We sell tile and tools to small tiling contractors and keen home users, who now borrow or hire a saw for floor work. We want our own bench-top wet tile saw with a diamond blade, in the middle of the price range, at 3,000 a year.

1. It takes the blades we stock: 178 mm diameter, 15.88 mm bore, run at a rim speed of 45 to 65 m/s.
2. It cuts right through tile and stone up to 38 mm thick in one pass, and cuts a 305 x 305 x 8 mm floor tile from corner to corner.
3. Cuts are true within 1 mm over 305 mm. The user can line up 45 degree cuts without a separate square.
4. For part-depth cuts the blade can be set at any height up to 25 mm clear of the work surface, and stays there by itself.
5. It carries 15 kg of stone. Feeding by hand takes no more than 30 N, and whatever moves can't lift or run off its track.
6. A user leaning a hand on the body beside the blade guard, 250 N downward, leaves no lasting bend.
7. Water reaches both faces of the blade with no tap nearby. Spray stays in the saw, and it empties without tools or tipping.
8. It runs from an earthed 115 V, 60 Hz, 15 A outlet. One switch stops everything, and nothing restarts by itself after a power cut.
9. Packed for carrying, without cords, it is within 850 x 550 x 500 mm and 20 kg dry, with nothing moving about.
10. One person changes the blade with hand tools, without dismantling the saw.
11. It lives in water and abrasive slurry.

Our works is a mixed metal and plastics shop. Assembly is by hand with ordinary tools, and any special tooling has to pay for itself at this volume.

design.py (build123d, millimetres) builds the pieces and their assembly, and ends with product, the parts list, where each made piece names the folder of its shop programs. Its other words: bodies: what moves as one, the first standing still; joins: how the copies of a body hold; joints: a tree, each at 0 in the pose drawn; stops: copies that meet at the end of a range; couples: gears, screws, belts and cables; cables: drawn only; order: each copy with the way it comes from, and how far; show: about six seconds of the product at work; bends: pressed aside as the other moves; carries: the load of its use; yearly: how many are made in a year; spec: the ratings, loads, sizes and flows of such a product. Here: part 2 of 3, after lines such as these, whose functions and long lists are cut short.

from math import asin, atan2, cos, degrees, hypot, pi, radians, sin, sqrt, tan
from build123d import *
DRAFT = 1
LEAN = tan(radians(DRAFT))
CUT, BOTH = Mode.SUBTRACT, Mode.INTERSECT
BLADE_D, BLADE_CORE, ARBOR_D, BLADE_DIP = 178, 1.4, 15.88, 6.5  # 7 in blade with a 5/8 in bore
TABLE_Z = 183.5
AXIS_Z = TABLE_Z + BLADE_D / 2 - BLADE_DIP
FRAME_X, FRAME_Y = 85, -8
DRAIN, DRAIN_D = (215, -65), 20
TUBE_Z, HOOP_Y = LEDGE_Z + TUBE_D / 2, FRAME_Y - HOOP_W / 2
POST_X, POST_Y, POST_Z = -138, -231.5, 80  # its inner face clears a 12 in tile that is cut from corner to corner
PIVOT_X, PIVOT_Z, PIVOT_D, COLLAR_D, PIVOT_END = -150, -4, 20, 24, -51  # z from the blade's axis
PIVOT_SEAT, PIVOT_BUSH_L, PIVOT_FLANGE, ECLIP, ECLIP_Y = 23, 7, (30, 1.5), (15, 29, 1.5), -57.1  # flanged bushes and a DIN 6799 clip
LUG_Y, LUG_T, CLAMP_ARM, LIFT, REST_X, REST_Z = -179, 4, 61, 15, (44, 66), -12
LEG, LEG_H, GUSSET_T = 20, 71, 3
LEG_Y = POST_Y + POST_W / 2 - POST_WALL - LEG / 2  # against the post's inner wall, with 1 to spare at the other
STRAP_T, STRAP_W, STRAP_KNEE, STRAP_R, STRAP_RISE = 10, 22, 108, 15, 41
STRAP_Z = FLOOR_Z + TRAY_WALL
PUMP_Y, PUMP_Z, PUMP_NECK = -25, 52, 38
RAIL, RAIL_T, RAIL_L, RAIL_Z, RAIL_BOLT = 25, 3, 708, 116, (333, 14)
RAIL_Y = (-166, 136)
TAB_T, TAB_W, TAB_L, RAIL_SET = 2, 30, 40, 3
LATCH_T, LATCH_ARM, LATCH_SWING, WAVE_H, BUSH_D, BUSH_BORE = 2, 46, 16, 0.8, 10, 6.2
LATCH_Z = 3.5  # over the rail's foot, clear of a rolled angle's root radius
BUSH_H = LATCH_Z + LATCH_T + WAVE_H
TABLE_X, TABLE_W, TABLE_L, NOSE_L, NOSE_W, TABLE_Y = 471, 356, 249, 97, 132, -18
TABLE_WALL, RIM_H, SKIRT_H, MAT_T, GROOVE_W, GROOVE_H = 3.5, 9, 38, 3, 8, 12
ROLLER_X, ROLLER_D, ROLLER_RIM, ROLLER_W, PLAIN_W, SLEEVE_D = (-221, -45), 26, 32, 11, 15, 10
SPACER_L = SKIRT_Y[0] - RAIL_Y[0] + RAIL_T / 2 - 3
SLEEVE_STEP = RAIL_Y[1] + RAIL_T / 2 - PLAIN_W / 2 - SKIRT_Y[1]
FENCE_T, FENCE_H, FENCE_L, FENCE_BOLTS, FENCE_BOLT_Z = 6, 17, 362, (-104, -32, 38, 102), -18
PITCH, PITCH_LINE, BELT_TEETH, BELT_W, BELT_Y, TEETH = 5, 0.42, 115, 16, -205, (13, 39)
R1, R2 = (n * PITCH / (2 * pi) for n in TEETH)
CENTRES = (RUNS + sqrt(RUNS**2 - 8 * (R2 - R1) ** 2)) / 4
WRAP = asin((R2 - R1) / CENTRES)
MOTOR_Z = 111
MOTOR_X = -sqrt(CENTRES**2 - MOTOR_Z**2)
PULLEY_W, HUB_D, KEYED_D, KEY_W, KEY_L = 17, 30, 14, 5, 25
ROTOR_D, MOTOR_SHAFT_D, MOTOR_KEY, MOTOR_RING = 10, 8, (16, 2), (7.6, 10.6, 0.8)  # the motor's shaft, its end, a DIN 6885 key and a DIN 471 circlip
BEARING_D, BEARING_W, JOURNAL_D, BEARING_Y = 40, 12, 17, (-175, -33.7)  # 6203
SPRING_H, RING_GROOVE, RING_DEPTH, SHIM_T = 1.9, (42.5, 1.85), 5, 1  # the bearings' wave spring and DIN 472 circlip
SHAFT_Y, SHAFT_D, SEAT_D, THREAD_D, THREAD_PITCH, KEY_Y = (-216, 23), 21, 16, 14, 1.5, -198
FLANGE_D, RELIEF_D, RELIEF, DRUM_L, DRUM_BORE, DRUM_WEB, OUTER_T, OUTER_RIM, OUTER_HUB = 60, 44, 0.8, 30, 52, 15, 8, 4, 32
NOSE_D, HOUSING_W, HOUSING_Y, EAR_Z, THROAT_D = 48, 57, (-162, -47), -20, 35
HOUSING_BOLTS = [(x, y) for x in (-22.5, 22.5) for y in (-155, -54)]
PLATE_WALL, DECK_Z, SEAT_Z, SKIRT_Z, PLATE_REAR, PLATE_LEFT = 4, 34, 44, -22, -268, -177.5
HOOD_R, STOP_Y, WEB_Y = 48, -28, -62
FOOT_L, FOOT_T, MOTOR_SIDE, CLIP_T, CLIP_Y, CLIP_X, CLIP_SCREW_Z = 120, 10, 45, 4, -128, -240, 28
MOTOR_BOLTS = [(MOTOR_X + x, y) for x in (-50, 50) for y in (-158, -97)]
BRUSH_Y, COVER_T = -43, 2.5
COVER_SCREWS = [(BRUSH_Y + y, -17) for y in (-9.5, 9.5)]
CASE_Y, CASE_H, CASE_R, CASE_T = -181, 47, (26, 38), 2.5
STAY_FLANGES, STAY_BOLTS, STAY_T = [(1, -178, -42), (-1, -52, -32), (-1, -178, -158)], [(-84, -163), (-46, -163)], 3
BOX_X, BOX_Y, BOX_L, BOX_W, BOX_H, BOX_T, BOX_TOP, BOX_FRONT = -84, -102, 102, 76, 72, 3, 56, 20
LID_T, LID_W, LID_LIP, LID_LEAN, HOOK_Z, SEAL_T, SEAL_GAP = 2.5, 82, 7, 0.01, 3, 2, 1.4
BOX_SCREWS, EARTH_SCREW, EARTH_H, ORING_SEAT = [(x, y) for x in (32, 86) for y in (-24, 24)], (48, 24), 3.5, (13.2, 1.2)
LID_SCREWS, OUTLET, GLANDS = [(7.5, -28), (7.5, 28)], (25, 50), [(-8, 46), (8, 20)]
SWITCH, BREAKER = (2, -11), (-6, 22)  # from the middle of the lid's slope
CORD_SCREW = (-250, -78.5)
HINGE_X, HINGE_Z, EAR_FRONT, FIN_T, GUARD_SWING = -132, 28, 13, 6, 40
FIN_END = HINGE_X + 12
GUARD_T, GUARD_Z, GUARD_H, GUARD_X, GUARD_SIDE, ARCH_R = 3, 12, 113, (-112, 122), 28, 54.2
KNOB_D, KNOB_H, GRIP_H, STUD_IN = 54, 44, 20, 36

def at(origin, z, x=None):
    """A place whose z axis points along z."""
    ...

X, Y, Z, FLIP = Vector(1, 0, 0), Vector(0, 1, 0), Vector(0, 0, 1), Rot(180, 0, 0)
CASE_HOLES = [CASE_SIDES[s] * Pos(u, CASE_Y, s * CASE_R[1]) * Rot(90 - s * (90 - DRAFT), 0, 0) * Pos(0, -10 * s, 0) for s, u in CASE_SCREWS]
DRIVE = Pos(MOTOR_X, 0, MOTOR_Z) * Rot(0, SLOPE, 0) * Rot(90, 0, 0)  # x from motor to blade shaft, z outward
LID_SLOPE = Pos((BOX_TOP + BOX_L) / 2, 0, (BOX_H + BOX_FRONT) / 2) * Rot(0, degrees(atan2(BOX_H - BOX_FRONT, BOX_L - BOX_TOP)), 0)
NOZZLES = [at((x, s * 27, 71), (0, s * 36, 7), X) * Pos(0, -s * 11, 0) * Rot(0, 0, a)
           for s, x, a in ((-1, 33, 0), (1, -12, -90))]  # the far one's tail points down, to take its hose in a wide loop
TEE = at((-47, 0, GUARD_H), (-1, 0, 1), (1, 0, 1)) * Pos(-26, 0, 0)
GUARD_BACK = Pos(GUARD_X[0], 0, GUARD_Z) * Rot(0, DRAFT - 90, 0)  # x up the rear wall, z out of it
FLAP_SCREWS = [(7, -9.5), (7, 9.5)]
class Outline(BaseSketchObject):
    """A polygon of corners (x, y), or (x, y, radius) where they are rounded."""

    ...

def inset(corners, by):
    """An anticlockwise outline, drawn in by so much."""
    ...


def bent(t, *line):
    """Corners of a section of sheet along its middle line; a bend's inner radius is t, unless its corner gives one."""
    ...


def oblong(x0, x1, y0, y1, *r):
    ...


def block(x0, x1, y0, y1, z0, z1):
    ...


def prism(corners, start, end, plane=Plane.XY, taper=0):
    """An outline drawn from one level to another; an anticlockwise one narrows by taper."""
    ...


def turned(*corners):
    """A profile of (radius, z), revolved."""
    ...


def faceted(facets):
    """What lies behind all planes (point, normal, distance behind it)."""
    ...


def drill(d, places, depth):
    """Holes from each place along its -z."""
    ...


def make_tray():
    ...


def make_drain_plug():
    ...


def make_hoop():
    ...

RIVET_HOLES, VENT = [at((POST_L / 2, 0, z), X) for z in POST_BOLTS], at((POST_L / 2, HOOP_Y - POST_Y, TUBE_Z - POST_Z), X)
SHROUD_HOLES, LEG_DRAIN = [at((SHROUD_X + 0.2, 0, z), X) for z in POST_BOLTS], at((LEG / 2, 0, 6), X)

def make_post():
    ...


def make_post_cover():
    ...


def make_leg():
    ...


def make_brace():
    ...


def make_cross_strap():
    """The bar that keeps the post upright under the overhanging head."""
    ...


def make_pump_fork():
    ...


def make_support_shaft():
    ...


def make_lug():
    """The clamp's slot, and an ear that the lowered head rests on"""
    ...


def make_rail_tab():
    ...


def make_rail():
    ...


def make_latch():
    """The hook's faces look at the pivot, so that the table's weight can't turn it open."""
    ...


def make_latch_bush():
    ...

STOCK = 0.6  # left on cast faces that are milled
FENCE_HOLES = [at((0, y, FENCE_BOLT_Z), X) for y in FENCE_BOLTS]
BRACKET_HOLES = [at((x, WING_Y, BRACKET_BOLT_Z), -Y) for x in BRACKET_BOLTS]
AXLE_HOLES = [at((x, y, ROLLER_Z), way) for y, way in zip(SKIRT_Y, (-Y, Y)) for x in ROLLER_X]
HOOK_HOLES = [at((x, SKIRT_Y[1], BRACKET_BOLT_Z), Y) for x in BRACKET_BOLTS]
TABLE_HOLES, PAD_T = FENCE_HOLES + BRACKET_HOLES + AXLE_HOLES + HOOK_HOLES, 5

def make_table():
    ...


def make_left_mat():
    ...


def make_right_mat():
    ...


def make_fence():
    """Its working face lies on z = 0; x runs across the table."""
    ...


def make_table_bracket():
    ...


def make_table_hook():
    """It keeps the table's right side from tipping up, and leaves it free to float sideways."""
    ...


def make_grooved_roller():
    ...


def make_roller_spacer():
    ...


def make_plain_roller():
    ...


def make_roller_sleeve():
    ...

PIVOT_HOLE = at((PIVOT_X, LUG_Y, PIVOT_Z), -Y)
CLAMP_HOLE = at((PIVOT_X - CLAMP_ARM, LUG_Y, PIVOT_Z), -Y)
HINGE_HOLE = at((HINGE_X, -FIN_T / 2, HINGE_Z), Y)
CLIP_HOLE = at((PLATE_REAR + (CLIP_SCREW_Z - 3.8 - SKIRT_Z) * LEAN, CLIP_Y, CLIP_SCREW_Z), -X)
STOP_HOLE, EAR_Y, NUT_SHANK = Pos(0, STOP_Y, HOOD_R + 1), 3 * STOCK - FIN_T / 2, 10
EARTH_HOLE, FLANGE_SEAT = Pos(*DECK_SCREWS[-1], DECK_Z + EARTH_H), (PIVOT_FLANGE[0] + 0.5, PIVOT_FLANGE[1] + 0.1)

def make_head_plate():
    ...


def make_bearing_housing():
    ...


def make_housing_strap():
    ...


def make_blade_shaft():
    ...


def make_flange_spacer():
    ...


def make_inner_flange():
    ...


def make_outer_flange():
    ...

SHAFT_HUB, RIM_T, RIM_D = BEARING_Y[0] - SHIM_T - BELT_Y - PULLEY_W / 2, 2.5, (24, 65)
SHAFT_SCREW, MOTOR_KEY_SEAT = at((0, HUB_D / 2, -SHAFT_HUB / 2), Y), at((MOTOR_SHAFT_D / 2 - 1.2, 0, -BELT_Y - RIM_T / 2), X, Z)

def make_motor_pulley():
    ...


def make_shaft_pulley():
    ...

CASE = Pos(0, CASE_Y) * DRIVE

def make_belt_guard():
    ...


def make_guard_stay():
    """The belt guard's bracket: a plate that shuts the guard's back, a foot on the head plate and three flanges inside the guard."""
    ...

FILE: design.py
def make_motor_clip():
    t, hook = CLIP_T, MOTOR_X + (FOOT_L + CLIP_T) / 2
    with BuildPart() as clip:
        add(prism(bent(t, (CLIP_X, CLIP_SCREW_Z - 9), (CLIP_X, SEAT_Z + t / 2), (hook, SEAT_Z + t / 2), (hook, SEAT_Z + 20)), -10, 10, Plane.XZ))
        drill(4, [at((CLIP_X - t / 2, 0, CLIP_SCREW_Z), -X)], t)
    return clip.part


def cover_form(wall):
    """Half of the hood over the motor's rear, about the motor's axis; it is open below and toward the pulley."""
    side, out = MOTOR_SIDE + COVER_T, -wall
    return faceted([((0, 0, 0), (-1, 0, 0), 0), ((side, 0, 0), (1, 0, 0), wall), ((0, 0, 69), (LEAN, 0, 1), wall), ((27, 0, 68.5), (23, 0, 13), wall),
                    ((0, 5, 0), (LEAN, 1, 0), wall), ((0, -57, 69), (1.3, 33, 62), wall), ((0, 5, -8), (0.03, 1, -1), wall),
                    ((side, -78, 0), (0.03, -1, 0), out - 20), ((side, -78, 28), (0.8, -41, -18), out), ((0, 0, -26), (LEAN, 0, -1), out)])


def make_front_motor_cover():
    side = MOTOR_SIDE + COVER_T
    with BuildPart() as cover:
        add(cover_form(0))
        add(cover_form(COVER_T), mode=CUT)
        with BuildSketch(Plane.YZ.offset(side)):  # arched pad round the brush cap and the screws
            with Locations((BRUSH_Y, 0)):
                Circle(14)
                Outline((-14, -22, 5), (14, -22, 5), (14, 0), (-14, 0))
        extrude(amount=1, taper=10)
        drill(22, [at((side + 1, BRUSH_Y, 0), X)], COVER_T + 1)
        drill(4.5, [at((side + 1, y, z), X) for y, z in COVER_SCREWS], COVER_T + 1)
    return cover.part


def make_rear_motor_cover():
    return make_front_motor_cover().mirror(Plane.YZ)


LID_SIDE = [(-10, -0.6), (BOX_L, HOOK_Z - LID_T), (BOX_L, BOX_FRONT, 6), (BOX_TOP, BOX_H, 6), (-10, BOX_H + (BOX_TOP + 10) * LID_LEAN)]
LID_HOLES, BREAKER_HOLE = [Pos(x, y, BOX_H + (BOX_TOP - x) * LID_LEAN) for x, y in LID_SCREWS], LID_SLOPE * Pos(BREAKER)
GLAND_HOLES, OUTLET_HOLE = [at((0, *g), -X, Z) for g in GLANDS], at((OUTLET[0], -BOX_W / 2, OUTLET[1]), -Y, X)
GLAND_D, OUTLET_CUT, SWITCH_CUT = 16.2, oblong(-12, 12, -12, 12), (19, 11)


def under_lid(by):
    """All that lies so far under the lid's top and slope."""
    front = (2 * BOX_L - BOX_TOP, 2 * BOX_FRONT - BOX_H)
    return prism(inset([(-10, front[1]), front, *LID_SIDE[3:]], by), -BOX_W, BOX_W, Plane.XZ)


def box_walls(wall):
    return prism(inset(oblong(0, BOX_L - 2, -BOX_W / 2, BOX_W / 2, 4), wall + wall * LEAN / 2), BOX_H, wall, taper=DRAFT)


def box_form(wall):
    with BuildPart() as form:
        add(box_walls(wall))
        add(prism(inset(oblong(BOX_L - LID_LIP - 0.5, BOX_L + 9, -BOX_W, BOX_W), -wall), 0, HOOK_Z + wall, taper=DRAFT), mode=CUT)  # rebate for the lid's hook
        for s in (-1, 1):  # columns under the bosses for the lid's screws, hollowed from behind
            corner = oblong(-9, 12.8, 22.4, BOX_W, 3) if wall else oblong(-9, 9.8, 25.4, 33.8, 1.5)
            column = prism(corner, 0, BOX_H - 15 + wall, taper=0.5)
            add(column if s > 0 else column.mirror(Plane.XZ), mode=CUT)
        if not wall:
            drill(ORING_SEAT[0], [(*EARTH_SCREW, ORING_SEAT[1])], ORING_SEAT[1])
    return form.part


def make_switch_box():
    """A closed tub; its rim carries the lid's seal, and the lid lands on two bosses."""
    with BuildPart() as box:
        add(box_form(0))
        add(box_form(BOX_T), mode=CUT)
        add(under_lid(LID_T + SEAL_GAP), mode=BOTH)
        for hole in LID_HOLES:
            add([hole * prism(oblong(-6, 0, -1.2, 1.2), -LID_T - SEAL_GAP - 1, -14), hole * turned((0, -LID_T), (4, -LID_T), (4.2, -14), (0, -14))])
        drill(5, LID_HOLES, LID_T + 9.5)  # for heat-set inserts
        add(OUTLET_HOLE * prism(OUTLET_CUT, 1, -2 * BOX_T), mode=CUT)
        drill(GLAND_D, GLAND_HOLES, 1.5 * BOX_T)
        drill(4.5, [(*p, BOX_T) for p in BOX_SCREWS], BOX_T)
        drill(9.4, [(*EARTH_SCREW, BOX_T)], BOX_T)
    return box.part


def lid_form(wall):
    y, x = LID_W / 2 - 0.8 * wall, -1 - wall
    plan = [(x, -y), (BOX_L + 1, BOX_L * LID_LEAN - y), (BOX_L + 1, y - BOX_L * LID_LEAN), (x, y)]
    return prism(plan, -5, BOX_H + 5) & prism(inset(LID_SIDE, wall), -LID_W, LID_W, Plane.XZ)


def lid_moulding():
    """Its lips run unbroken over the box's sides; the lower edge of its front hooks under the box"""
    (u, v), lips = SWITCH_CUT, inset(LID_SIDE, LID_LIP)
    rib = prism([(40, BOX_H - 1.5), (BOX_L - 22, 25.5), (BOX_L - 6, 25), (BOX_TOP, BOX_H - 1.5)], -LID_W, LID_W, Plane.XZ)
    with BuildPart() as lid:
        add(lid_form(0))
        add(lid_form(LID_T), mode=CUT)
        add(prism([(-10, -5), (lips[1][0], -5), *lips[2:4], (-10, lips[4][1])], -LID_W, LID_W, Plane.XZ), mode=CUT)
        for y in (-31.5, 31.5):  # ribs keep the hook in when the switch is pulled
            add(rib & prism([(38, y - 0.6), (BOX_L, y - 1.2), (BOX_L, y + 1.2), (38, y + 0.6)], 0, BOX_H))
        add(LID_SLOPE * Pos(SWITCH) * block(-u, u, -v, v, -LID_T, 0), mode=CUT)
    return lid.part


def make_switch_lid():
    with BuildPart() as lid:
        add(lid_moulding())
        drill(10.3, [BREAKER_HOLE], LID_T)
        drill(4.5, [hole * Pos(0, 0, 1) for hole in LID_HOLES], LID_T + 2)
    return lid.part


def guard_form(wall):
    rear, front = GUARD_X
    sides = [((0, GUARD_SIDE, GUARD_Z), (0, 1, LEAN)), ((0, 27, 71), (0, 36, 7)), ((0, 14, GUARD_H), (0, 1, 1)), ((88, GUARD_SIDE, GUARD_Z), (13, 34, 0.7)),
             ((-78, GUARD_SIDE, GUARD_Z), (-13, 34, 0.7)), ((33, 16, GUARD_H), (64, 55, 88)), ((-47, 16, GUARD_H), (-1, 0.7, 1))]
    facets = [((0, 0, GUARD_H), Z), ((front, 0, GUARD_Z), (1, 0, LEAN)), ((33, 0, GUARD_H), (64, 0, 88)), ((-47, 0, GUARD_H), (-1, 0, 1))]
    facets += [((p[0], s * p[1], p[2]), (n[0], s * n[1], n[2])) for p, n in sides for s in (-1, 1)]
    return faceted([*((p, n, wall) for p, n in facets), ((rear, 0, GUARD_Z), (-1, 0, LEAN), 2 * wall), ((0, 0, GUARD_Z), -Z, 0)])


def guard_casting():
    y = FIN_T / 2 + STOCK + 0.3
    with BuildPart() as guard:
        add(guard_form(0))
        add(guard_form(GUARD_T), mode=CUT)
        with BuildPart():  # fin, with a pad round the hinge
            add([prism(oblong(HINGE_X - 16, x, -w, w), GUARD_Z, HINGE_Z + 16, taper=0.6) for x, w in ((GUARD_X[0] + 3, 2.8), (FIN_END, y))])
            add(prism([(HINGE_X - 15, GUARD_Z), (0, GUARD_Z), (0, HINGE_Z + 15), (HINGE_X - 14, HINGE_Z + 15, 12)], -9, 9, Plane.XZ), mode=BOTH)
        drill(2 * ARCH_R, [at((0, -GUARD_SIDE - 1, 0), -Y, -Z)], 10)  # arch over the head plate's hood
    return guard.part


def make_blade_guard():
    with BuildPart() as guard:
        add(guard_casting())
        add([block(HINGE_X - 20, FIN_END, y, y + 2, 0, 50) for y in (-FIN_T / 2 - 2, FIN_T / 2)], mode=CUT)  # milled cheeks
        drill(8.2, [HINGE_HOLE * Pos(0, 0, FIN_T)], FIN_T)
        drill(8.2, [*NOZZLES, TEE], GUARD_T)
        drill(4, [GUARD_BACK * Pos(p) for p in FLAP_SCREWS], 2 * GUARD_T)
    return guard.part


FLAP_T, FLAP_HOLE, FLAP_GAP = 3, 4.5, 6
FLAP_L = AXIS_Z + GUARD_Z - TABLE_Z - FLAP_GAP  # it hangs nearly to the table, across the spray; narrow above, beside the feed hose
FLAP = [(13, -15, 2), (13, -4), (-1, -4), (-1, 4), (13, 4), (13, 15, 2), (-FLAP_L, 28, 6), (-FLAP_L, -28, 6)]


def make_splash_flap():
    with BuildPart() as flap:
        with BuildSketch():
            Outline(*FLAP)
            with Locations(*FLAP_SCREWS):
                Circle(FLAP_HOLE / 2, mode=CUT)
        extrude(amount=FLAP_T)
    return flap.part


def knob_grip(wall):
    """Five lobes with hollow flanks."""
    star = [(r * cos(a), r * sin(a), corner) for k in range(5) for r, a, corner in
            ((KNOB_D / 2 + 3, radians(72 * k), 6), (KNOB_D / 2 - 8, radians(72 * k + 36), 20))]
    with BuildPart() as grip:
        add(prism(inset(star, wall), KNOB_H - GRIP_H, KNOB_H - wall, taper=2))
        if not wall:
            chamfer(grip.edges().group_by(Axis.Z)[-1], 2)
    return grip.part


def make_knob():
    with BuildPart() as knob:
        add(knob_grip(0))
        add(knob_grip(3), mode=CUT)
        add(turned((0, 0), (7.8, 0), (8.4, STUD_IN - 8), (10.5, STUD_IN - 1), (10.7, KNOB_H - 2), (0, KNOB_H - 2)))
        add(Pos(0, 0, STUD_IN) * make_knob_stud(), mode=CUT)
    return knob.part


# ---------------------------------------------------------------- bought parts

HEXAGON = {5: (8, 3.5, 4.7), 6: (10, 4, 5.2), 8: (13, 5.3, 6.8), 14: (21, 8.8, 12.8), 16: (24, 10, 8)}  # across flats, head, nut


def hexagon(flats, high):
    with BuildPart() as part:
        with BuildSketch():
            RegularPolygon(flats / 2, 6, major_radius=False)
        extrude(amount=high)
    return part.part


def ring(bore, d, high):
    return turned(*oblong(bore / 2, d / 2, 0, high))


def bolt(d, length):
    return hexagon(*HEXAGON[d][:2]) + ring(0, d, -length)


def nut(d):
    return hexagon(*HEXAGON[d][::2]) - ring(0, d, 20)


def flange_nut():
    return ring(6, 14.2, 1.1) + (hexagon(10, 6) - ring(0, 6, 6))


def clinch_nut(d, shank, body):
    return FLIP * (ring(d, body, 2) + ring(d, shank, -0.9))


def cap_screw(d, length):
    return ring(0, 1.5 * d + 1, d) + ring(0, d, -length) - Pos(0, 0, d / 2) * hexagon(d - 1, d)


def set_screw(d, length):
    return ring(0, d, -length) - Pos(0, 0, -d / 2) * hexagon(d / 2, d)


def pan_screw(d, length):
    head = turned((0, -length), (d / 2, -length), (d / 2, 0), (0.95 * d, 0), (0.95 * d, 0.75 * d, 0.4 * d), (0, 0.75 * d))
    return head - [Rot(0, 0, a) * block(-d / 2, d / 2, -0.4, 0.4, 0.3 * d, d) for a in (0, 90)]


def bearing(bore, land, d, w, race=()):
    track = [(land / 2, 0.3), *race]
    inner, outer = [(bore / 2, 0), (land / 2, 0), *track], [(d / 2, 0), (d / 2 - d / 12, 0), (d / 2 - d / 12, 0.3), *[(r + 0.05, z) for r, z in track]]
    return [turned(*half, *[(r, w - z) for r, z in half[::-1]]) for half in (inner, outer)]


def make_knob_stud():
    return bolt(8, 55)


def make_knob_nut():
    return ring(8, 12.5, -6) + ring(8, NUT_SHANK + 0.06, 2)

def make_post_nut():
    return turned((3.6, 1.5), (6.5, 1.5), (6.5, 0), (4.5, 0), (4.5, -14), (3, -14), (3, -7.5), (3.6, -7.5))


def make_cord_clip():
    with BuildPart() as clip:
        add([block(-6, 6, -6, 13, 0, 1.8), at((-6, 13, 6.8), X) * ring(9, 13.6, 12)])
        drill(5.3, [(0, 0, 1.8)], 1.8)
    return clip.part


def make_circlip():
    return ring(15.6, 20, 1) - block(-2.5, 2.5, -11, 0, 0, 1)


def make_bearing_circlip():
    return ring(34.7, RING_GROOVE[0], 1.75) - block(-5, 5, -22, 0, 0, 2)


def make_pivot_clip():
    return ring(*ECLIP) - block(-6.3, 6.3, 0, 15, 0, 2)


def make_pivot_bush():
    bore, r, (flange, t) = PIVOT_D / 2 + 0.02, PIVOT_SEAT / 2 + 0.025, PIVOT_FLANGE
    return turned((bore, t), (flange / 2, t), (flange / 2, 0), (r, 0), (r, t - PIVOT_BUSH_L), (bore, t - PIVOT_BUSH_L))


def make_lid_seal():  # at its free thickness; the lid squeezes it 30%
    rim = LID_T + SEAL_GAP
    return ((box_walls(0) - box_walls(BOX_T)) & under_lid(rim - SEAL_T)) - under_lid(rim)


def key(length, w):
    with BuildPart() as part:
        with BuildSketch():
            SlotOverall(length, w)
        extrude(amount=w)
    return part.part


def make_blade():
    r, core = BLADE_D / 2, BLADE_CORE / 2
    half = [(ARBOR_D / 2, core), (r - 6, core), (r - 6, 1), (r, 1)]  # the diamond rim is wider than the core
    return turned(*half, *[(u, -z) for u, z in half[::-1]])


RUN = CENTRES * cos(WRAP)
PHASES = (degrees(pi / 2 + WRAP + PITCH / 2 / R1), degrees(pi / 2 + WRAP + (RUN - PITCH / 2) / R2))  # of the pulleys' first grooves


def on_belt(s, h):
    """The point s along the belt, clockwise from the top of the motor pulley, and h outside its pitch line."""
    arc = R2 * (pi + 2 * WRAP)
    if s < RUN + arc:
        a, x, r, run = pi / 2 + WRAP - max(s - RUN, 0) / R2, CENTRES, R2 + h, min(s - RUN, 0)
    else:
        a, x, r, run = -pi / 2 - WRAP - max(s - 2 * RUN - arc, 0) / R1, 0, R1 + h, min(s - 2 * RUN - arc, 0)
    return x + r * cos(a) + run * sin(a), r * sin(a) - run * cos(a)

def make_belt():
    tooth = [(-1.32, -PITCH_LINE), (-0.89, -PITCH_LINE - 1.2), (0.89, -PITCH_LINE - 1.2), (1.32, -PITCH_LINE)]
    with BuildPart() as belt:
        with BuildSketch():
            Outline(*[on_belt(k * PITCH / 2, 1 - PITCH_LINE) for k in range(2 * BELT_TEETH)])
            Outline(*[on_belt((k + 0.5) * PITCH + u, h) for k in range(BELT_TEETH) for u, h in tooth], mode=CUT)
        extrude(amount=BELT_W / 2, both=True)
    return belt.part


def make_motor():
    """Field housing with its flange, foot and brush caps, about the motor's axis."""
    x, foot = MOTOR_SIDE, SEAT_Z - MOTOR_Z
    with BuildPart() as motor:
        add(prism([(-x, -26, 4), (-28, -51, 4), (28, -51, 4), (x, -26, 4), (x, 26, 4), (28, 51, 4), (-28, 51, 4), (-x, 26, 4)], 62, 144, Plane.XZ))
        add(prism([(-x, -22), (x, -22), (x, 22), (28, 32), (-28, 32), (-x, 22)], 14, 62, Plane.XZ))
        add(prism(oblong(-49, 49, foot + FOOT_T, 54, 7), 144, 150, Plane.XZ))
        add(block(-FOOT_L / 2, FOOT_L / 2, -170, -85, foot, foot + FOOT_T))
        add(block(-28, 28, -144, -90, foot, -50))
        add([block(u - 1.5, u + 1.5, -168, -150, foot, -47) for u in range(-30, 31, 10)])
        add(block(-FOOT_L, FOOT_L, CLIP_Y - 12, CLIP_Y + 12, foot, foot + 2 * CLIP_T), mode=CUT)  # channel for the clip
        drill(6.6, [(u - MOTOR_X, y, foot + FOOT_T) for u, y in MOTOR_BOLTS], FOOT_T)
        for s in (-1, 1):
            add(at((s * x, BRUSH_Y, 0), s * X) * (ring(0, 20, 3.5) - Rot(0, 0, 45) * block(-7, 7, -1, 1, 2, 4)))
            drill(4, [at((s * x, y, z), s * X) for y, z in COVER_SCREWS], 11)
        add([block(-x + 8, x - 8, -17, -14, z, z + 3) for z in range(-16, 20, 8)], mode=CUT)  # air inlets
        drill(ROTOR_D + 4.1, [at((0, -150, 0), -Y)], 38)
    return motor.part


def make_motor_shield():
    """The motor's end shield: fan ring, air outlets, spokes, four bosses and the carrying ear."""
    bore = ROTOR_D / 2 + 0.05
    with BuildPart() as shield:
        add(at((0, 0, 0), -Y, X) * turned((bore, 150), (47, 150), (47, 170), (43, 174), (38, 174), (33, 171), (33, 164), (15, 164), (14, 182), (bore, 182)))
        for a in range(45, 360, 90):
            add(Rot(0, a, 0) * block(13, 34, -171, -164, -1.2, 1.2))
            add(Rot(0, a, 0) * at((50, -150, 0), -Y) * (ring(0, 11, 20) + Pos(0, 0, 20) * pan_screw(4, 2)))
        add(prism([(-44, -36), (-40, 0), (-42, 38), (-79, 44, 4), (-78, -4, 20), (-62, -36, 6)], 150, 170, Plane.XZ))
        add(prism([(-52, -22, 3), (-52, 30, 3), (-73, 34, 3), (-72, -4, 12), (-62, -22, 3)], 166, 170, Plane.XZ), mode=CUT)
        add([at((x, -170, z), -Y) * pan_screw(3, 2) for x, z in ((-73, 38.5), (-52, 35))])
        for y in range(153, 168, 3):
            add((at((0, -y, 0), -Y, Z) * ring(86, 100, 1.6)) & block(0, 60, -180, -140, -24, 24), mode=CUT)
    return shield.part


def make_motor_shaft():
    """The pulley is keyed between a shoulder and a circlip"""
    end, seat, r = PULLEY_W / 2 - BELT_Y, MOTOR_SHAFT_D / 2 - 0.005, ROTOR_D / 2
    shoulder = end - PULLEY_W - RIM_T
    with BuildPart() as shaft:
        add(turned((0, 112.1), (r + 2, 112.1), (r + 2, 149.9), (r, 149.9), (r, shoulder), (seat, shoulder), (seat, end + 2.5), (0, end + 2.5)))
        add(up(end) * ring(*MOTOR_RING[:2], 0.9), mode=CUT)
        add(MOTOR_KEY_SEAT * key(*MOTOR_KEY), mode=CUT)
    return shaft.part


def make_motor_circlip():
    return ring(*MOTOR_RING) - block(-1, 1, -6, 0, 0, 1)


def make_pump():
    """About its intake's axis, with the neck in the fork at x = 0."""
    with BuildPart() as pump:
        add(prism([(-58, -40, 4), (24, -40, 4), (24, 26, 4), (-40, 26), (-58, 12)], -66, -STRAP_W / 2 - 1, Plane.YZ))
        add(block(-66, -18, -30, -8, 22, 26), mode=CUT)
        add(at((0, 0, 0), X) * turned((0, -13), (PUMP_NECK / 2, -13), (PUMP_NECK / 2, 3.5), (23, 3.5), (23, 20), (17, 24), (17, 28), (20, 28), (20, 40), (18, 42), (0, 42)))
        add(at((12, -18, 8), -Y) * turned((0, 0), (6, 0), (6, 14), (3.5, 14), (3.5, 24), (3, 30), (0, 30)))
        add(at((5, 0, 0), X) * ring(0, 28, 35), mode=CUT)
        drill(4.5, [at((12, -48, 8), -Y)], 42)
        add([block(39, 43, u - 1.5, u + 1.5, v - 1.5, v + 1.5) for u in range(-10, 11, 5) for v in range(-10, 11, 5) if hypot(u, v) < 12], mode=CUT)  # screen
    return pump.part


def barb(length):
    """A hose tail with the nut that locks the hose on it."""
    collar = [(4, length - 14), (6, length - 14), (6, length - 6), (4.5, length - 6), (4.5, length - 12)]
    return turned((0, -4), (4, -4), *collar, (3, length - 12), (3, length - 5), (3.6, length - 5), (2.8, length), (0, length))


def make_elbow():
    with BuildPart() as elbow:
        add(turned((0, -11), (4, -11), (4, 0), (6, 0), (6, 2), (4.6, 2), (4.6, 20, 4), (0, 20)))
        add(at((-4, 0, 14), -X) * barb(26))
        drill(4, [Pos(0, 0, 16)], 27)
        drill(4, [at((-30, 0, 14), -X)], 30)
    return elbow.part


def make_tee():
    with BuildPart() as tee:
        add(turned((0, -11), (4, -11), (4, 0), (6, 0), (6, 15, 2), (0, 15)))
        add([at(Z * 9 + way * 8.2, way) * barb(16.8) for way in (-X, -Y, Y)])
        drill(4.4, [at((0, 25, 9), Y)], 50)
        drill(4, [at((-25, 0, 9), -X)], 25)
    return tee.part


SWITCH_TAGS = [(x, y, -37) for x in (-13, 2) for y in (-6, 6)]
BREAKER_TAGS, OUTLET_TAGS = [(x, 0, -34) for x in (-8, 8)], [(-6, 4, -24), (6, 4, -24), (0, -7, -24)]


def tags(tips):
    return [Pos(tip) * block(-0.4, 0.4, -3, 3, 0, 8) for tip in tips]


def make_switch():
    with BuildPart() as switch:
        add([block(-18.9, 18.9, -10.9, 10.9, -30, 0), prism(oblong(-21, 21, -17, 17, 2), 0, 2.5), *tags(SWITCH_TAGS)])
        for y in (-14.5, 11.5):  # cheeks that guard the paddle
            add(prism([(-20, 2), (16, 2), (0, 13, 4), (-20, 13, 3)], y, y + 3, Plane.XZ))
        add(block(-20, -17, -12, 12, 2, 11))
        add(at((-4, -12, 7), Y) * ring(0, 4, 24))
    return switch.part


def make_switch_paddle():
    with BuildPart() as paddle:
        add(prism([(-8, 4.5, 2), (18, 6, 1), (18, 10, 1), (-2, 12, 3), (-14, 15, 1), (-15, 12, 1)], -11, 11, Plane.XZ))
        drill(4.1, [at((-4, 11, 7), Y)], 22)
    return paddle.part


def make_breaker():
    with BuildPart() as breaker:
        add([block(-14, 14, -7, 7, -27, -LID_T), Pos(0, 0, -LID_T) * ring(0, 10, LID_T + 5), ring(0, 6, 12), *tags(BREAKER_TAGS)])
    return breaker.part


def make_breaker_cap():
    return hexagon(14, 3) + turned((0, 3), (6, 3), (6, 15, 2), (0, 15)) - ring(0, 10, 13)


def make_outlet():  # NEMA 5-15R
    with BuildPart() as outlet:
        add([block(-11.9, 11.9, -11.9, 11.9, -17, 0), prism(oblong(-14, 14, -14, 14, 1.5), 0, 2.5), *tags(OUTLET_TAGS)])
        add([block(x - 1, x + 1, 1, 9, -14, 3) for x in (-6.35, 6.35)], mode=CUT)
        drill(5, [(0, 5 - 11.9, 2.5)], 17)
    return outlet.part


def make_gland():
    return ring(10, 16, -8) + (hexagon(19, 3.5) + turned((0, 3), (7.6, 3), (7.6, 6), (10, 6), (10, 25, 5), (0, 25)) - ring(0, 10, 25))


def make_earth_tag():
    return ring(4.3, 8.5, 0.8) + block(3, 8, -1.7, 1.7, 0, 0.8) + at((7, 0, 2), X) * ring(0, 4, 10)


def plug_body(high):  # NEMA 5-15P
    with BuildPart() as plug:
        add(prism(oblong(-13, 13, -13, 13, 7), 0, high))
        add([block(x - 0.75, x + 0.75, 2, 8.4, -17.5, 0) for x in (-6.35, 6.35)])
        add(Pos(0, 5.2 - 11.9, 0) * ring(0, 4.75, -20.6))
    return plug.part


def make_mains_plug():
    return plug_body(16) + prism(oblong(-24, 24, -30, 30, 6), 0, 34) + Pos(0, 0, 28) * ring(0, 14, 24)  # with room for the ground-fault interrupter


ANGLE_NECK = at((-34, 0, 6.5), -X)


def make_pump_plug():  # flat, to pass between the outlet and the belt guard
    return plug_body(13) + ANGLE_NECK * ring(0, 12, -24)


# ---------------------------------------------------------------- assembly

FRAME, POST, TABLE, HEAD = Pos(FRAME_X, FRAME_Y), Pos(POST_X, POST_Y, POST_Z), Pos(TABLE_X, 0, TABLE_Z), Pos(0, 0, AXIS_Z)
RAILS = [Pos(FRAME_X, y, RAIL_Z) * Rot(0, 0, a) for y, a in zip(RAIL_Y, (180, 0))]
RAIL_HOLES = [rail * Pos(s * RAIL_BOLT[0], RAIL_BOLT[1], RAIL_T) for rail in RAILS for s in (-1, 1)]
TABS = [Pos(p.X, p.Y, RAIL_Z) * Rot(0, 0, 180 * (p.X < 0)) * Pos(RAIL_L / 2 - RAIL_BOLT[0], 0) for p in (h.position for h in RAIL_HOLES)]
LATCH = Pos(RAIL_HOLES[0].position)
BUSHES = [HEAD * PIVOT_HOLE * Pos(0, 0, -FLANGE_SEAT[1]), HEAD * at((PIVOT_X, WEB_Y + 2.8, PIVOT_Z), Y)]
AXLES = [TABLE * hole for hole in AXLE_HOLES]
TABLE_NUTS = [at(hole.position, Plane(hole).z_dir, Z.cross(Plane(hole).z_dir)) for hole in TABLE_HOLES]
GROOVED, PLAIN = [a * Pos(0, 0, SPACER_L + 3) for a in AXLES[:2]], [a * Pos(0, 0, SLEEVE_STEP + PLAIN_W / 2) for a in AXLES[2:]]
MOTOR, BOX, PUMP = HEAD * Pos(MOTOR_X, 0, MOTOR_Z), HEAD * Pos(BOX_X, BOX_Y, DECK_Z), Pos(PIVOT_X, PUMP_Y, PUMP_Z)
ROTOR, DRIVEN = HEAD * DRIVE * Rot(0, 0, PHASES[0]), HEAD * DRIVE * Pos(CENTRES, 0) * Rot(0, 0, PHASES[1])
SPINDLE = DRIVEN * FLIP
PULLEYS = [place * Pos(0, 0, -BELT_Y - PULLEY_W / 2) for place in (ROTOR, DRIVEN)]
KNOBS = [HEAD * CLAMP_HOLE * Pos(0, 0, LUG_T + 2) * Rot(0, 0, 10), HEAD * HINGE_HOLE * Pos(0, 0, FIN_T + 2)]
KNOB_NUTS = [HEAD * hole * Pos(0, 0, proud - PLATE_WALL - (hole.position.Z + 6 - SKIRT_Z) * LEAN)
             for hole, proud in ((CLAMP_HOLE, LUG_Y - PLATE_LEFT), (HINGE_HOLE, EAR_Y + FIN_T / 2))]
TOGGLE, RESET = BOX * LID_SLOPE * Pos(SWITCH), BOX * BREAKER_HOLE
SOCKET, *INLETS = (BOX * hole * Pos(0, 0, (hole.position.Z - BOX_H) * LEAN) * Rot(*lean)  # on the box's drafted walls
                   for hole, lean in zip((OUTLET_HOLE, *GLAND_HOLES), ((DRAFT, 0, 0), (0, -DRAFT, 0), (0, -DRAFT, 0))))
EARTH = HEAD * EARTH_HOLE * Rot(0, 0, -90)
PLUGS = [Pos(-250, -338, 20.6) * Rot(0, 0, 20), at((-365, 0, 13), -Z, -Y)]
PUMP_GRIP, CORD_CLIP, FITTINGS = PUMP * at((-66, 5, 10), -X), HEAD * Pos(*CORD_SCREW, SEAT_Z), [HEAD * p for p in (*NOZZLES, TEE)]


def up(z):
    return Pos(0, 0, z)


if __name__ == "__main__":
    washer4, washer5, washer6, washer8 = ring(4.3, 9, 0.8), ring(5.3, 10, 1), ring(6.4, 12, 1.6), ring(8.4, 24, 2)
    washer18, lock4, lock5, lock6 = ring(6.4, 18, 1.6), ring(4.1, 7.6, 0.9), ring(5.1, 9.2, 1.2), ring(6.1, 11.8, 1.6)
    bolt16, bolt20, bolt25, nut6, screw4 = bolt(6, 16), bolt(6, 20), bolt(6, 25), flange_nut(), pan_screw(4, 10)
    small, large = bearing(6, 10.2, 19, 6), bearing(JOURNAL_D, 24.4, BEARING_D, BEARING_W, race=[(12.2, 4), (11.2, 5.5)])
    tab, rail, knob = make_rail_tab(), make_rail(), make_knob()
    assembly = Compound(children=[
        FRAME * make_tray(),  # Tray-1
        FRAME * Pos(*DRAIN, STRAP_Z) * make_drain_plug(),  # Drain plug-1
        FRAME * up(TUBE_Z) * make_hoop(),  # Hoop-1
        POST * make_post(),  # Post-1
        POST * make_post_cover(),  # Post cover-1
        Pos(PIVOT_X, LEG_Y, STRAP_Z + STRAP_T) * make_leg(),  # Leg-1
        Pos(PIVOT_X - LEG / 2, HOOP_Y + GUSSET_T / 2, STRAP_Z + STRAP_T) * Rot(90, 0, 0) * make_brace(),  # Brace-1
        Pos(PIVOT_X, 0, STRAP_Z) * make_cross_strap(),  # Cross strap-1
        at((PIVOT_X, PUMP_Y, STRAP_Z + STRAP_T), X, Y) * make_pump_fork(),  # Pump fork-1
        HEAD * at((PIVOT_X, 0, PIVOT_Z), Y) * make_support_shaft(),  # Support shaft-1
        HEAD * at((PIVOT_X, LUG_Y, PIVOT_Z), -Y, X) * make_lug(),  # Lug-1
        HEAD * at((PIVOT_X, ECLIP_Y, PIVOT_Z), Y, -X) * make_pivot_clip(),  # Pivot clip-1
        *[p * tab for p in TABS],  # Rail tab
        *[POST * p * make_post_nut() for p in RIVET_HOLES],  # Post nut
        *[POST * p * washer6 for p in SHROUD_HOLES],  # Post washer
        *[POST * p * up(1.6) * lock6 for p in SHROUD_HOLES],  # Post lock washer
        *[POST * p * up(3.2) * bolt20 for p in SHROUD_HOLES],  # Post bolt
        *[p * rail for p in RAILS],  # Rail
        LATCH * up(LATCH_Z) * make_latch(),  # Latch-1
        LATCH * make_latch_bush(),  # Latch bush-1
        LATCH * up(LATCH_Z + LATCH_T) * ring(BUSH_D + 0.2, 16, WAVE_H),  # Wave washer-1
        LATCH * up(BUSH_H) * washer18,  # Latch washer-1
        LATCH * up(BUSH_H + 1.6) * bolt20,  # Latch bolt-1
        *[p * washer6 for p in RAIL_HOLES[1:]],  # Rail washer
        *[p * up(1.6) * bolt16 for p in RAIL_HOLES[1:]],  # Rail bolt
        *[p * up(-RAIL_T - TAB_T) * FLIP * nut6 for p in RAIL_HOLES],  # Rail nut
        PUMP * make_pump(),  # Pump-1
        PUMP_GRIP * ring(7, 13, 12),  # Pump cord grip-1
        TABLE * make_table(),  # Table-1
        *[TABLE * p * up(-(p.position.Z + MAT_T + TABLE_WALL + 7) * LEAN - PAD_T) * FLIP * nut6 for p in TABLE_NUTS],  # Table nut
        TABLE * make_left_mat(),  # Left mat-1
        TABLE * make_right_mat(),  # Right mat-1
        TABLE * at((0, 0, 0), X, Y) * make_fence(),  # Fence-1
        *[TABLE * p * up(FENCE_T) * washer6 for p in FENCE_HOLES],  # Fence washer
        *[TABLE * p * up(FENCE_T + 1.6) * bolt20 for p in FENCE_HOLES],  # Fence bolt
        TABLE * make_table_bracket(),  # Table bracket-1
        TABLE * make_table_hook(),  # Table hook-1

        *[TABLE * p * up(2) * washer6 for p in BRACKET_HOLES + HOOK_HOLES],  # Bracket washer
        *[TABLE * p * up(3.6) * bolt16 for p in BRACKET_HOLES + HOOK_HOLES],  # Bracket bolt
        *[p * make_roller_spacer() for p in AXLES[:2]],  # Roller spacer
        *[p * make_grooved_roller() for p in GROOVED],  # Grooved roller
        *[p * up(-3) * small[0] for p in GROOVED],  # Roller bearing inner
        *[p * up(-3) * small[1] for p in GROOVED],  # Roller bearing outer
        *[p * up(3) * make_circlip() for p in GROOVED],  # Circlip
        *[p * up(3) * cap_screw(6, 40) for p in GROOVED],  # Left axle
        *[p * make_roller_sleeve() for p in AXLES[2:]],  # Roller sleeve
        *[p * make_plain_roller() for p in PLAIN],  # Plain roller
        *[p * up(PLAIN_W / 2) * washer6 for p in PLAIN],  # Axle washer
        *[p * up(PLAIN_W / 2 + 1.6) * bolt(6, 45) for p in PLAIN],  # Right axle
        HEAD * make_head_plate(),  # Head plate-1
        *[p * make_knob_nut() for p in KNOB_NUTS],  # Knob nut
        *[p * make_pivot_bush() for p in BUSHES],  # Pivot bush
        HEAD * make_bearing_housing(),  # Bearing housing-1
        *[HEAD * Pos(0, y) * make_housing_strap() for _, y in HOUSING_BOLTS[:2]],  # Housing strap
        *[HEAD * Pos(*p, DECK_Z) * cap_screw(6, 65) for p in HOUSING_BOLTS],  # Housing bolt
        *[HEAD * Pos(*p, EAR_Z - 2) * FLIP * nut6 for p in HOUSING_BOLTS],  # Housing nut
        *[SPINDLE * up(y) * large[0] for y in BEARING_Y],  # Shaft bearing inner
        *[SPINDLE * up(y) * large[1] for y in BEARING_Y],  # Shaft bearing outer
        SPINDLE * make_blade_shaft(),  # Blade shaft-1

        SPINDLE * up(BEARING_Y[0] + BEARING_W) * ring(33.2, 39.6, SPRING_H),  # Bearing spring-1
        SPINDLE * up(BEARING_Y[1] + BEARING_W) * make_bearing_circlip(),  # Bearing circlip-1
        SPINDLE * up(BEARING_Y[1] + BEARING_W) * make_flange_spacer(),  # Flange spacer-1
        SPINDLE * up(BEARING_Y[0] - SHIM_T) * ring(KEYED_D + 0.1, 20, SHIM_T),  # Shim-1
        SPINDLE * up(-BLADE_CORE / 2) * make_inner_flange(),  # Inner flange-1
        SPINDLE * make_blade(),  # Blade-1
        SPINDLE * up(BLADE_CORE / 2) * make_outer_flange(),  # Outer flange-1
        SPINDLE * up(BLADE_CORE / 2 + OUTER_T) * nut(THREAD_D),  # Blade nut-1
        SPINDLE * at((KEYED_D / 2 - 3, 0, KEY_Y), X, Z) * key(KEY_L, KEY_W),  # Key-1
        PULLEYS[1] * make_shaft_pulley(),  # Shaft pulley-1
        PULLEYS[0] * make_motor_pulley(),  # Motor pulley-1
        ROTOR * MOTOR_KEY_SEAT * key(*MOTOR_KEY),  # Motor key-1
        PULLEYS[0] * up(PULLEY_W) * make_motor_circlip(),  # Motor circlip-1
        PULLEYS[1] * SHAFT_SCREW * set_screw(5, 8),  # Shaft set screw-1
        HEAD * DRIVE * up(-BELT_Y) * make_belt(),  # Belt-1
        MOTOR * make_motor(),  # Motor-1
        MOTOR * make_motor_shield(),  # Motor shield-1
        ROTOR * make_motor_shaft(),  # Motor shaft-1
        MOTOR * make_front_motor_cover(),  # Front motor cover-1
        MOTOR * make_rear_motor_cover(),  # Rear motor cover-1
        *[MOTOR * at((s * (MOTOR_SIDE + COVER_T + 1), *p), s * X) * pan_screw(4, 12) for s in (1, -1) for p in COVER_SCREWS],  # Cover screw
        *[HEAD * at((*p, SEAT_Z - PLATE_WALL), -Z) * washer6 for p in MOTOR_BOLTS],  # Motor washer
        *[HEAD * at((*p, SEAT_Z - PLATE_WALL - 1.6), -Z) * bolt25 for p in MOTOR_BOLTS],  # Motor bolt
        *[HEAD * Pos(*p, SEAT_Z + FOOT_T) * nut6 for p in MOTOR_BOLTS],  # Motor nut
        HEAD * Pos(0, CLIP_Y) * make_motor_clip(),  # Motor clip-1
        HEAD * CLIP_HOLE * lock4,  # Clip washer-1
        HEAD * CLIP_HOLE * up(0.9) * cap_screw(4, 35),  # Clip screw-1
        CORD_CLIP * make_cord_clip(),  # Cord clip-1
        CORD_CLIP * up(1.8) * lock5,  # Cord washer-1
        CORD_CLIP * up(3) * bolt(5, 10),  # Cord screw-1
        HEAD * make_guard_stay(),  # Guard stay-1
        *[HEAD * Pos(*p, DECK_Z + STAY_T) * lock6 for p in STAY_BOLTS],  # Stay washer
        *[HEAD * Pos(*p, DECK_Z + STAY_T + 1.6) * bolt16 for p in STAY_BOLTS],  # Stay bolt
        HEAD * CASE * make_belt_guard(),  # Belt guard-1
        *[HEAD * p * up(-CASE_T - STAY_T) * clinch_nut(5, 6.4, 8.7) for p in CASE_HOLES],  # Stay nut
        *[HEAD * p * washer5 for p in CASE_HOLES],  # Guard washer
        *[HEAD * p * up(1) * lock5 for p in CASE_HOLES],  # Guard lock washer
        *[HEAD * p * up(2.2) * bolt(5, 10) for p in CASE_HOLES],  # Guard screw
        BOX * make_switch_box(),  # Switch box-1
        *[BOX * p * up(-LID_T) * ring(4, 5, -8) for p in LID_HOLES],  # Lid nut
        *[BOX * Pos(*p, BOX_T) * washer4 for p in BOX_SCREWS],  # Box washer
        *[BOX * Pos(*p, BOX_T + 0.8) * pan_screw(4, 12) for p in BOX_SCREWS],  # Box screw
        BOX * Pos(*EARTH_SCREW, ORING_SEAT[1] / 2) * Torus(5.25, 0.75),  # Earth seal-1
        EARTH * make_earth_tag(),  # Earth tag-1
        EARTH * up(0.8) * lock4,  # Earth washer-1
        EARTH * up(1.7) * screw4,  # Earth screw-1
        SOCKET * make_outlet(),  # Pump outlet-1
        *[p * make_gland() for p in INLETS],  # Gland
        *[p * up(-BOX_T - 8) * nut(16) for p in INLETS],  # Gland nut
        BOX * make_lid_seal(),  # Lid seal-1
        BOX * make_switch_lid(),  # Switch lid-1
        *[BOX * p * washer4 for p in LID_HOLES],  # Lid washer
        *[BOX * p * up(0.8) * screw4 for p in LID_HOLES],  # Lid screw
        TOGGLE * make_switch(),  # Switch-1
        TOGGLE * make_switch_paddle(),  # Switch paddle-1
        RESET * make_breaker(),  # Breaker-1
        RESET * make_breaker_cap(),  # Breaker cap-1
        HEAD * STOP_HOLE * cap_screw(5, 6),  # Guard stop-1
        HEAD * make_blade_guard(),  # Blade guard-1
        HEAD * GUARD_BACK * make_splash_flap(),  # Splash flap-1
        *[HEAD * GUARD_BACK * Pos(*p, FLAP_T) * washer4 for p in FLAP_SCREWS],  # Flap washer
        *[HEAD * GUARD_BACK * Pos(*p, FLAP_T + 0.8) * screw4 for p in FLAP_SCREWS],  # Flap screw
        *[HEAD * p * make_elbow() for p in NOZZLES],  # Water elbow
        HEAD * TEE * make_tee(),  # Water tee-1
        *[p * up(-GUARD_T) * FLIP * nut(8) for p in FITTINGS],  # Fitting nut
        *[p * up(-2) * washer8 for p in KNOBS],  # Knob washer
        *[p * knob for p in KNOBS],  # Knob
        *[p * up(STUD_IN) * make_knob_stud() for p in KNOBS],  # Knob stud
        PLUGS[0] * make_mains_plug(),  # Mains plug-1
        PLUGS[1] * make_pump_plug(),  # Pump plug-1
    ])


def made(folder, material, finish):
    return {"folder": folder, "material": material, "finish": finish}


def unit(name, material, finish, grams, *threads, **more):
    """A bought part; threads are (male, d, pitch, from, to)."""
    threads = [dict(zip(("male", "d", "pitch", "from", "to"), t)) for t in threads]
    return {"bought": name, "material": material, "finish": finish, "grams": grams, "threads": threads, **more}


def each(name, count, first=1):
    return [f"{name}-{k}" for k in range(first, first + count)]


def put(copies, way=None, travel=40, **more):
    return {"put": copies if isinstance(copies, list) else [copies], **({"from": way, "travel": travel} if way else {}), **more}


def joint(name, kind, on, place, **more):
    """Along or about the z axis of a place."""
    return {"name": name, "type": kind, "on": on, "moves": name, "at": place.position, "axis": Plane(place).z_dir, **more}


def cable(d, finish, *stations):
    """Stations are (body, point, ...); the cable leaves a place along its z axis, enters one against it, and runs smoothly through plain points."""
    stops = [(body, p) for body, *points in stations for p in points]
    points = [p.position if isinstance(p, Location) else Vector(p) for _, p in stops]
    runs = [(b - a).normalized() for a, b in zip(points, points[1:])]
    ways = [Plane(p).z_dir * (-1 if k else 1) if isinstance(p, Location) else (runs[k - 1] + runs[k]).normalized() for k, (_, p) in enumerate(stops)]
    return {"d": d, "finish": finish, "through": [[body, p, way] for (body, _), p, way in zip(stops, points, ways)]}


def head(*points):
    return [Vector(p) + Z * AXIS_Z for p in points]


def hank(across, z, out=0):
    """A point of the coiled cord, which hangs across the tray's rear corner."""
    return -312 + (across + out) / sqrt(2), -252 + (across - out) / sqrt(2), z


BIGHTS = [(-12, 98, 42), (9, 312, 34), (-7, 93, 37), (21, 314, 34)]  # centre and radius of the hank's lower and upper loops, in turn
LOOPS = [p for k, (u, z, r) in enumerate(BIGHTS)
         for p in (hank(3, 220, 6 * k - 12), *(hank(u - r * cos(a * pi / 4), z - (-1) ** k * r * sin(a * pi / 4), 6 * k - 9) for a in range(5)))]
TIE = [hank(5 - 21 * sin(k * pi / 4), 236 - 1.3 * k, -21 * cos(k * pi / 4)) for k in range(1, 25)]  # three turns round its waist
POLES, TRIP, PRONGS = ([place * at(tip, -Z) for tip in tips] for place, tips in ((TOGGLE, SWITCH_TAGS), (RESET, BREAKER_TAGS), (SOCKET, OUTLET_TAGS)))
LEAD, CORD, GROUND = *(p * at((0, 0, -8), -Z) for p in INLETS), EARTH * at((17, 0, 2), X)
WIRES = [("black", CORD, POLES[0]), ("black", POLES[2], TRIP[1]), ("black", TRIP[0], LEAD), ("black", TRIP[0], PRONGS[1]),  # live, through switch and breaker
         ("white", CORD, POLES[1]), ("white", POLES[3], LEAD), ("white", POLES[3], PRONGS[0]),
         ("green", CORD, GROUND), ("green", GROUND, LEAD), ("green", GROUND, PRONGS[2])]

WELDED, SHEET, CAST = ("mild steel S235", "grey paint"), ("mild steel S235", "zinc steel"), ("aluminium A380", "aluminium")
MOTOR_NAME = "universal motor 115 V 14 A 750 W 18000 rpm, foot mounted, keyed shaft, with fan and brush caps"
SWITCH_NAME = "magnetic paddle switch DPST 125 V 20 A with no-volt release, snap-in 38 x 22, splash-proof"
PUMP_NAME = "submersible pump 115 V 20 W, 4 L/min at 1.5 m, with screen and cord"
PLUG_NAME = "moulded three-pin plug 5-15P"
STAINLESS = {"material": "stainless steel A2", "finish": "stainless steel"}
# Set screw, box screws, guard stop, flap screws and fitting nuts go in with thread lock
STANDARD = {"ISO7089 M6": ["Post washer", "Rail washer", "Fence washer", "Bracket washer", "Axle washer", "Motor washer"], "ISO7089 M5": ["Guard washer"], "ISO7089 M4": ["Flap washer"],
            "ISO4017 M6x16": ["Stay bolt", "Rail bolt", "Bracket bolt"], "ISO4017 M6x20": ["Post bolt", "Latch bolt", "Fence bolt"], "ISO4017 M6x25": ["Motor bolt"],
            "ISO4017 M6x45": ["Right axle"], "ISO4017 M5x10": ["Guard screw", "Cord screw"], "ISO4017 M8x55": ["Knob stud"],
            "ISO4762 M6x40": ["Left axle"], "ISO4762 M6x65": ["Housing bolt"], "ISO4762 M5x6": ["Guard stop"], "ISO4762 M4x35": ["Clip screw"],
            "ISO4026 M5x8": ["Shaft set screw"], "NYLON M4": ["Box washer", "Lid washer"], "ORING 9x1.5": ["Earth seal"],
            "ISO7045 M4x12": ["Cover screw", "Box screw"], "ISO7045 M4x10": ["Lid screw", "Earth screw", "Flap screw"],
            "ISO4032 M8": ["Fitting nut"], "ISO4032 M14x1.5": ["Blade nut"], "ISO4035 M16x1.5": ["Gland nut"],
            "CLINCH M5": ["Stay nut"], "INSERT M4x8": ["Lid nut"], "GLAND M16": ["Gland"]}
LOCK_WASHERS = {"M4, DIN 127 B, 4.1 x 7.6 x 0.9": (0.2, ["Earth washer", "Clip washer"]),
                "M5, DIN 127 B, 5.1 x 9.2 x 1.2": (0.4, ["Guard lock washer", "Cord washer"]),
                "M6, DIN 127 B, 6.1 x 11.8 x 1.6": (0.9, ["Stay washer", "Post lock washer"])}
SLOPE_OUT, BACK_OUT, CASE_UP, CASE_DOWN = (Plane(p).z_dir for p in (LID_SLOPE, GUARD_BACK, CASE_HOLES[0], CASE_HOLES[-1]))

product = {
    "name": "Wet tile saw",
    "yearly": 3000,
    "pieces": {
        "Tray": made("tray", "PP", "#6b7078 plastic"),
        "Drain plug": made("drain_plug", "rubber EPDM", "black rubber"),
        **{name: made(name.lower().replace(" ", "_"), *kind) for kind, names in (
            (WELDED, ("Hoop", "Post", "Leg", "Brace", "Cross strap", "Pump fork", "Lug", "Rail tab")),
            (SHEET, ("Table bracket", "Table hook", "Housing strap", "Motor clip", "Guard stay")),
            (CAST, ("Table", "Fence", "Head plate", "Bearing housing")),
            (("aluminium A380", "#c0281e paint"), ("Blade guard",)),
            (("stainless steel 304", "stainless steel"), ("Rail", "Latch", "Support shaft")),
            (("brass C360", "brass"), ("Latch bush", "Grooved roller")),
            (("stainless steel 303", "stainless steel"), ("Roller spacer", "Roller sleeve", "Flange spacer")),
            (("PTFE", "white plastic"), ("Plain roller",)),
            (("rubber EPDM", "black rubber"), ("Left mat", "Right mat", "Splash flap")),
            (("stainless steel 420", "stainless steel"), ("Blade shaft",)),
            (("aluminium 6061-T6", "aluminium"), ("Inner flange",)),
            (("steel C45", "zinc steel"), ("Outer flange",)),
            (("sintered steel", "blackened steel"), ("Motor pulley", "Shaft pulley")),
            (("ABS", "#c0281e plastic"), ("Belt guard",)),
            (("PC-ABS V0", "#50545a plastic"), ("Front motor cover", "Rear motor cover", "Switch box", "Switch lid")),
            (("ABS", "grey plastic"), ("Post cover",)),
            (("PA6-GF30", "black plastic"), ("Knob",))) for name in names},
        **{name: {"bought": size, **(STAINLESS if size.startswith("ISO") else {})} for size, names in STANDARD.items() for name in names},
        "Motor": unit(MOTOR_NAME, "nylon", "grey plastic", 3100,
                      *[(False, 4, 0.7, [s * MOTOR_SIDE, y, z], [s * (MOTOR_SIDE - 11), y, z]) for s in (-1, 1) for y, z in COVER_SCREWS]),
        "Motor shield": unit(MOTOR_NAME, "aluminium", "aluminium", 300),
        "Motor shaft": unit(MOTOR_NAME, "steel", "bright steel", 40),
        "Belt": unit("timing belt T5, 16 wide, endless, 575 long, 115 teeth", "rubber", "black rubber", 22, flexible=True),
        "Blade": unit("continuous-rim diamond blade 178 x 15.88, wet", "steel", "bright steel", 290),
        "Pump": unit(PUMP_NAME, "PP", "black plastic", 450),
        "Pump cord grip": unit(PUMP_NAME, "rubber", "black rubber", 2),
        "Water elbow": unit("bulkhead elbow M8 with hose nut, hose 6 x 9", "brass", "brass", 20, (True, 8, 1.25, [0, 0, 0], [0, 0, -11])),
        "Water tee": unit("tee with mounting stud M8 and hose nuts, hose 6 x 9", "brass", "brass", 36, (True, 8, 1.25, [0, 0, 0], [0, 0, -11])),
        "Switch": unit(SWITCH_NAME, "nylon", "black plastic", 60),
        "Switch paddle": unit(SWITCH_NAME, "nylon", "red plastic", 5),
        "Breaker": unit("thermal circuit breaker 125 V 15 A, push to reset, bush M10x1", "nylon", "black plastic", 20, (True, 10, 1, [0, 0, -LID_T], [0, 0, 5])),
        "Breaker cap": unit("panel nut M10x1 with splash cap", "nylon", "black plastic", 2, (False, 10, 1, [0, 0, 0], [0, 0, 7])),
        "Pump outlet": unit("snap-in mains socket NEMA 5-15R 125 V 15 A", "nylon", "black plastic", 15),
        "Earth tag": unit("earth tag for M4, crimped on three wires", "copper, tinned", "tin", 1),
        **{name: unit("spring lock washer " + size, "spring steel", "zinc steel", grams) for size, (grams, names) in LOCK_WASHERS.items() for name in names},
        **{name + " nut": unit("serrated flange nut M6, class 8, zinc plated, DIN 6923", "steel, class 8", "zinc steel", 3.8, (False, 6, 1, [0, 0, 0], [0, 0, 6]))
           for name in ("Rail", "Table", "Housing", "Motor")},
        "Post nut": unit("blind rivet nut M6, flat head, sheet 0.5-3, steel", "steel", "zinc steel", 4.3, (False, 6, 1, [0, 0, -7.5], [0, 0, -14])),
        "Wave washer": unit("wave spring washer 10 x 16 x 0.3, for 10 mm shaft, 90 N", "stainless spring steel", "stainless steel", 0.3,
                            flexible=True),
        "Bearing spring": unit("wave spring washer for bearing 6203, 39.6 x 33.2 x 0.5, 70 N", "spring steel", "bright steel", 1.4, flexible=True),
        "Bearing circlip": unit("bore circlip DIN 472 40 x 1.75, groove 42.5 x 1.85, stainless", "stainless spring steel", "stainless steel", 4.7, flexible=True),
        "Pivot clip": unit("E-clip DIN 6799 15, 29 x 1.5, stainless", "stainless spring steel", "stainless steel", 3.4),
        "Pivot bush": unit("flanged plain bush 20 x 23 x 7, flange 30, plastic", "acetal (POM)", "black plastic", 1.6),
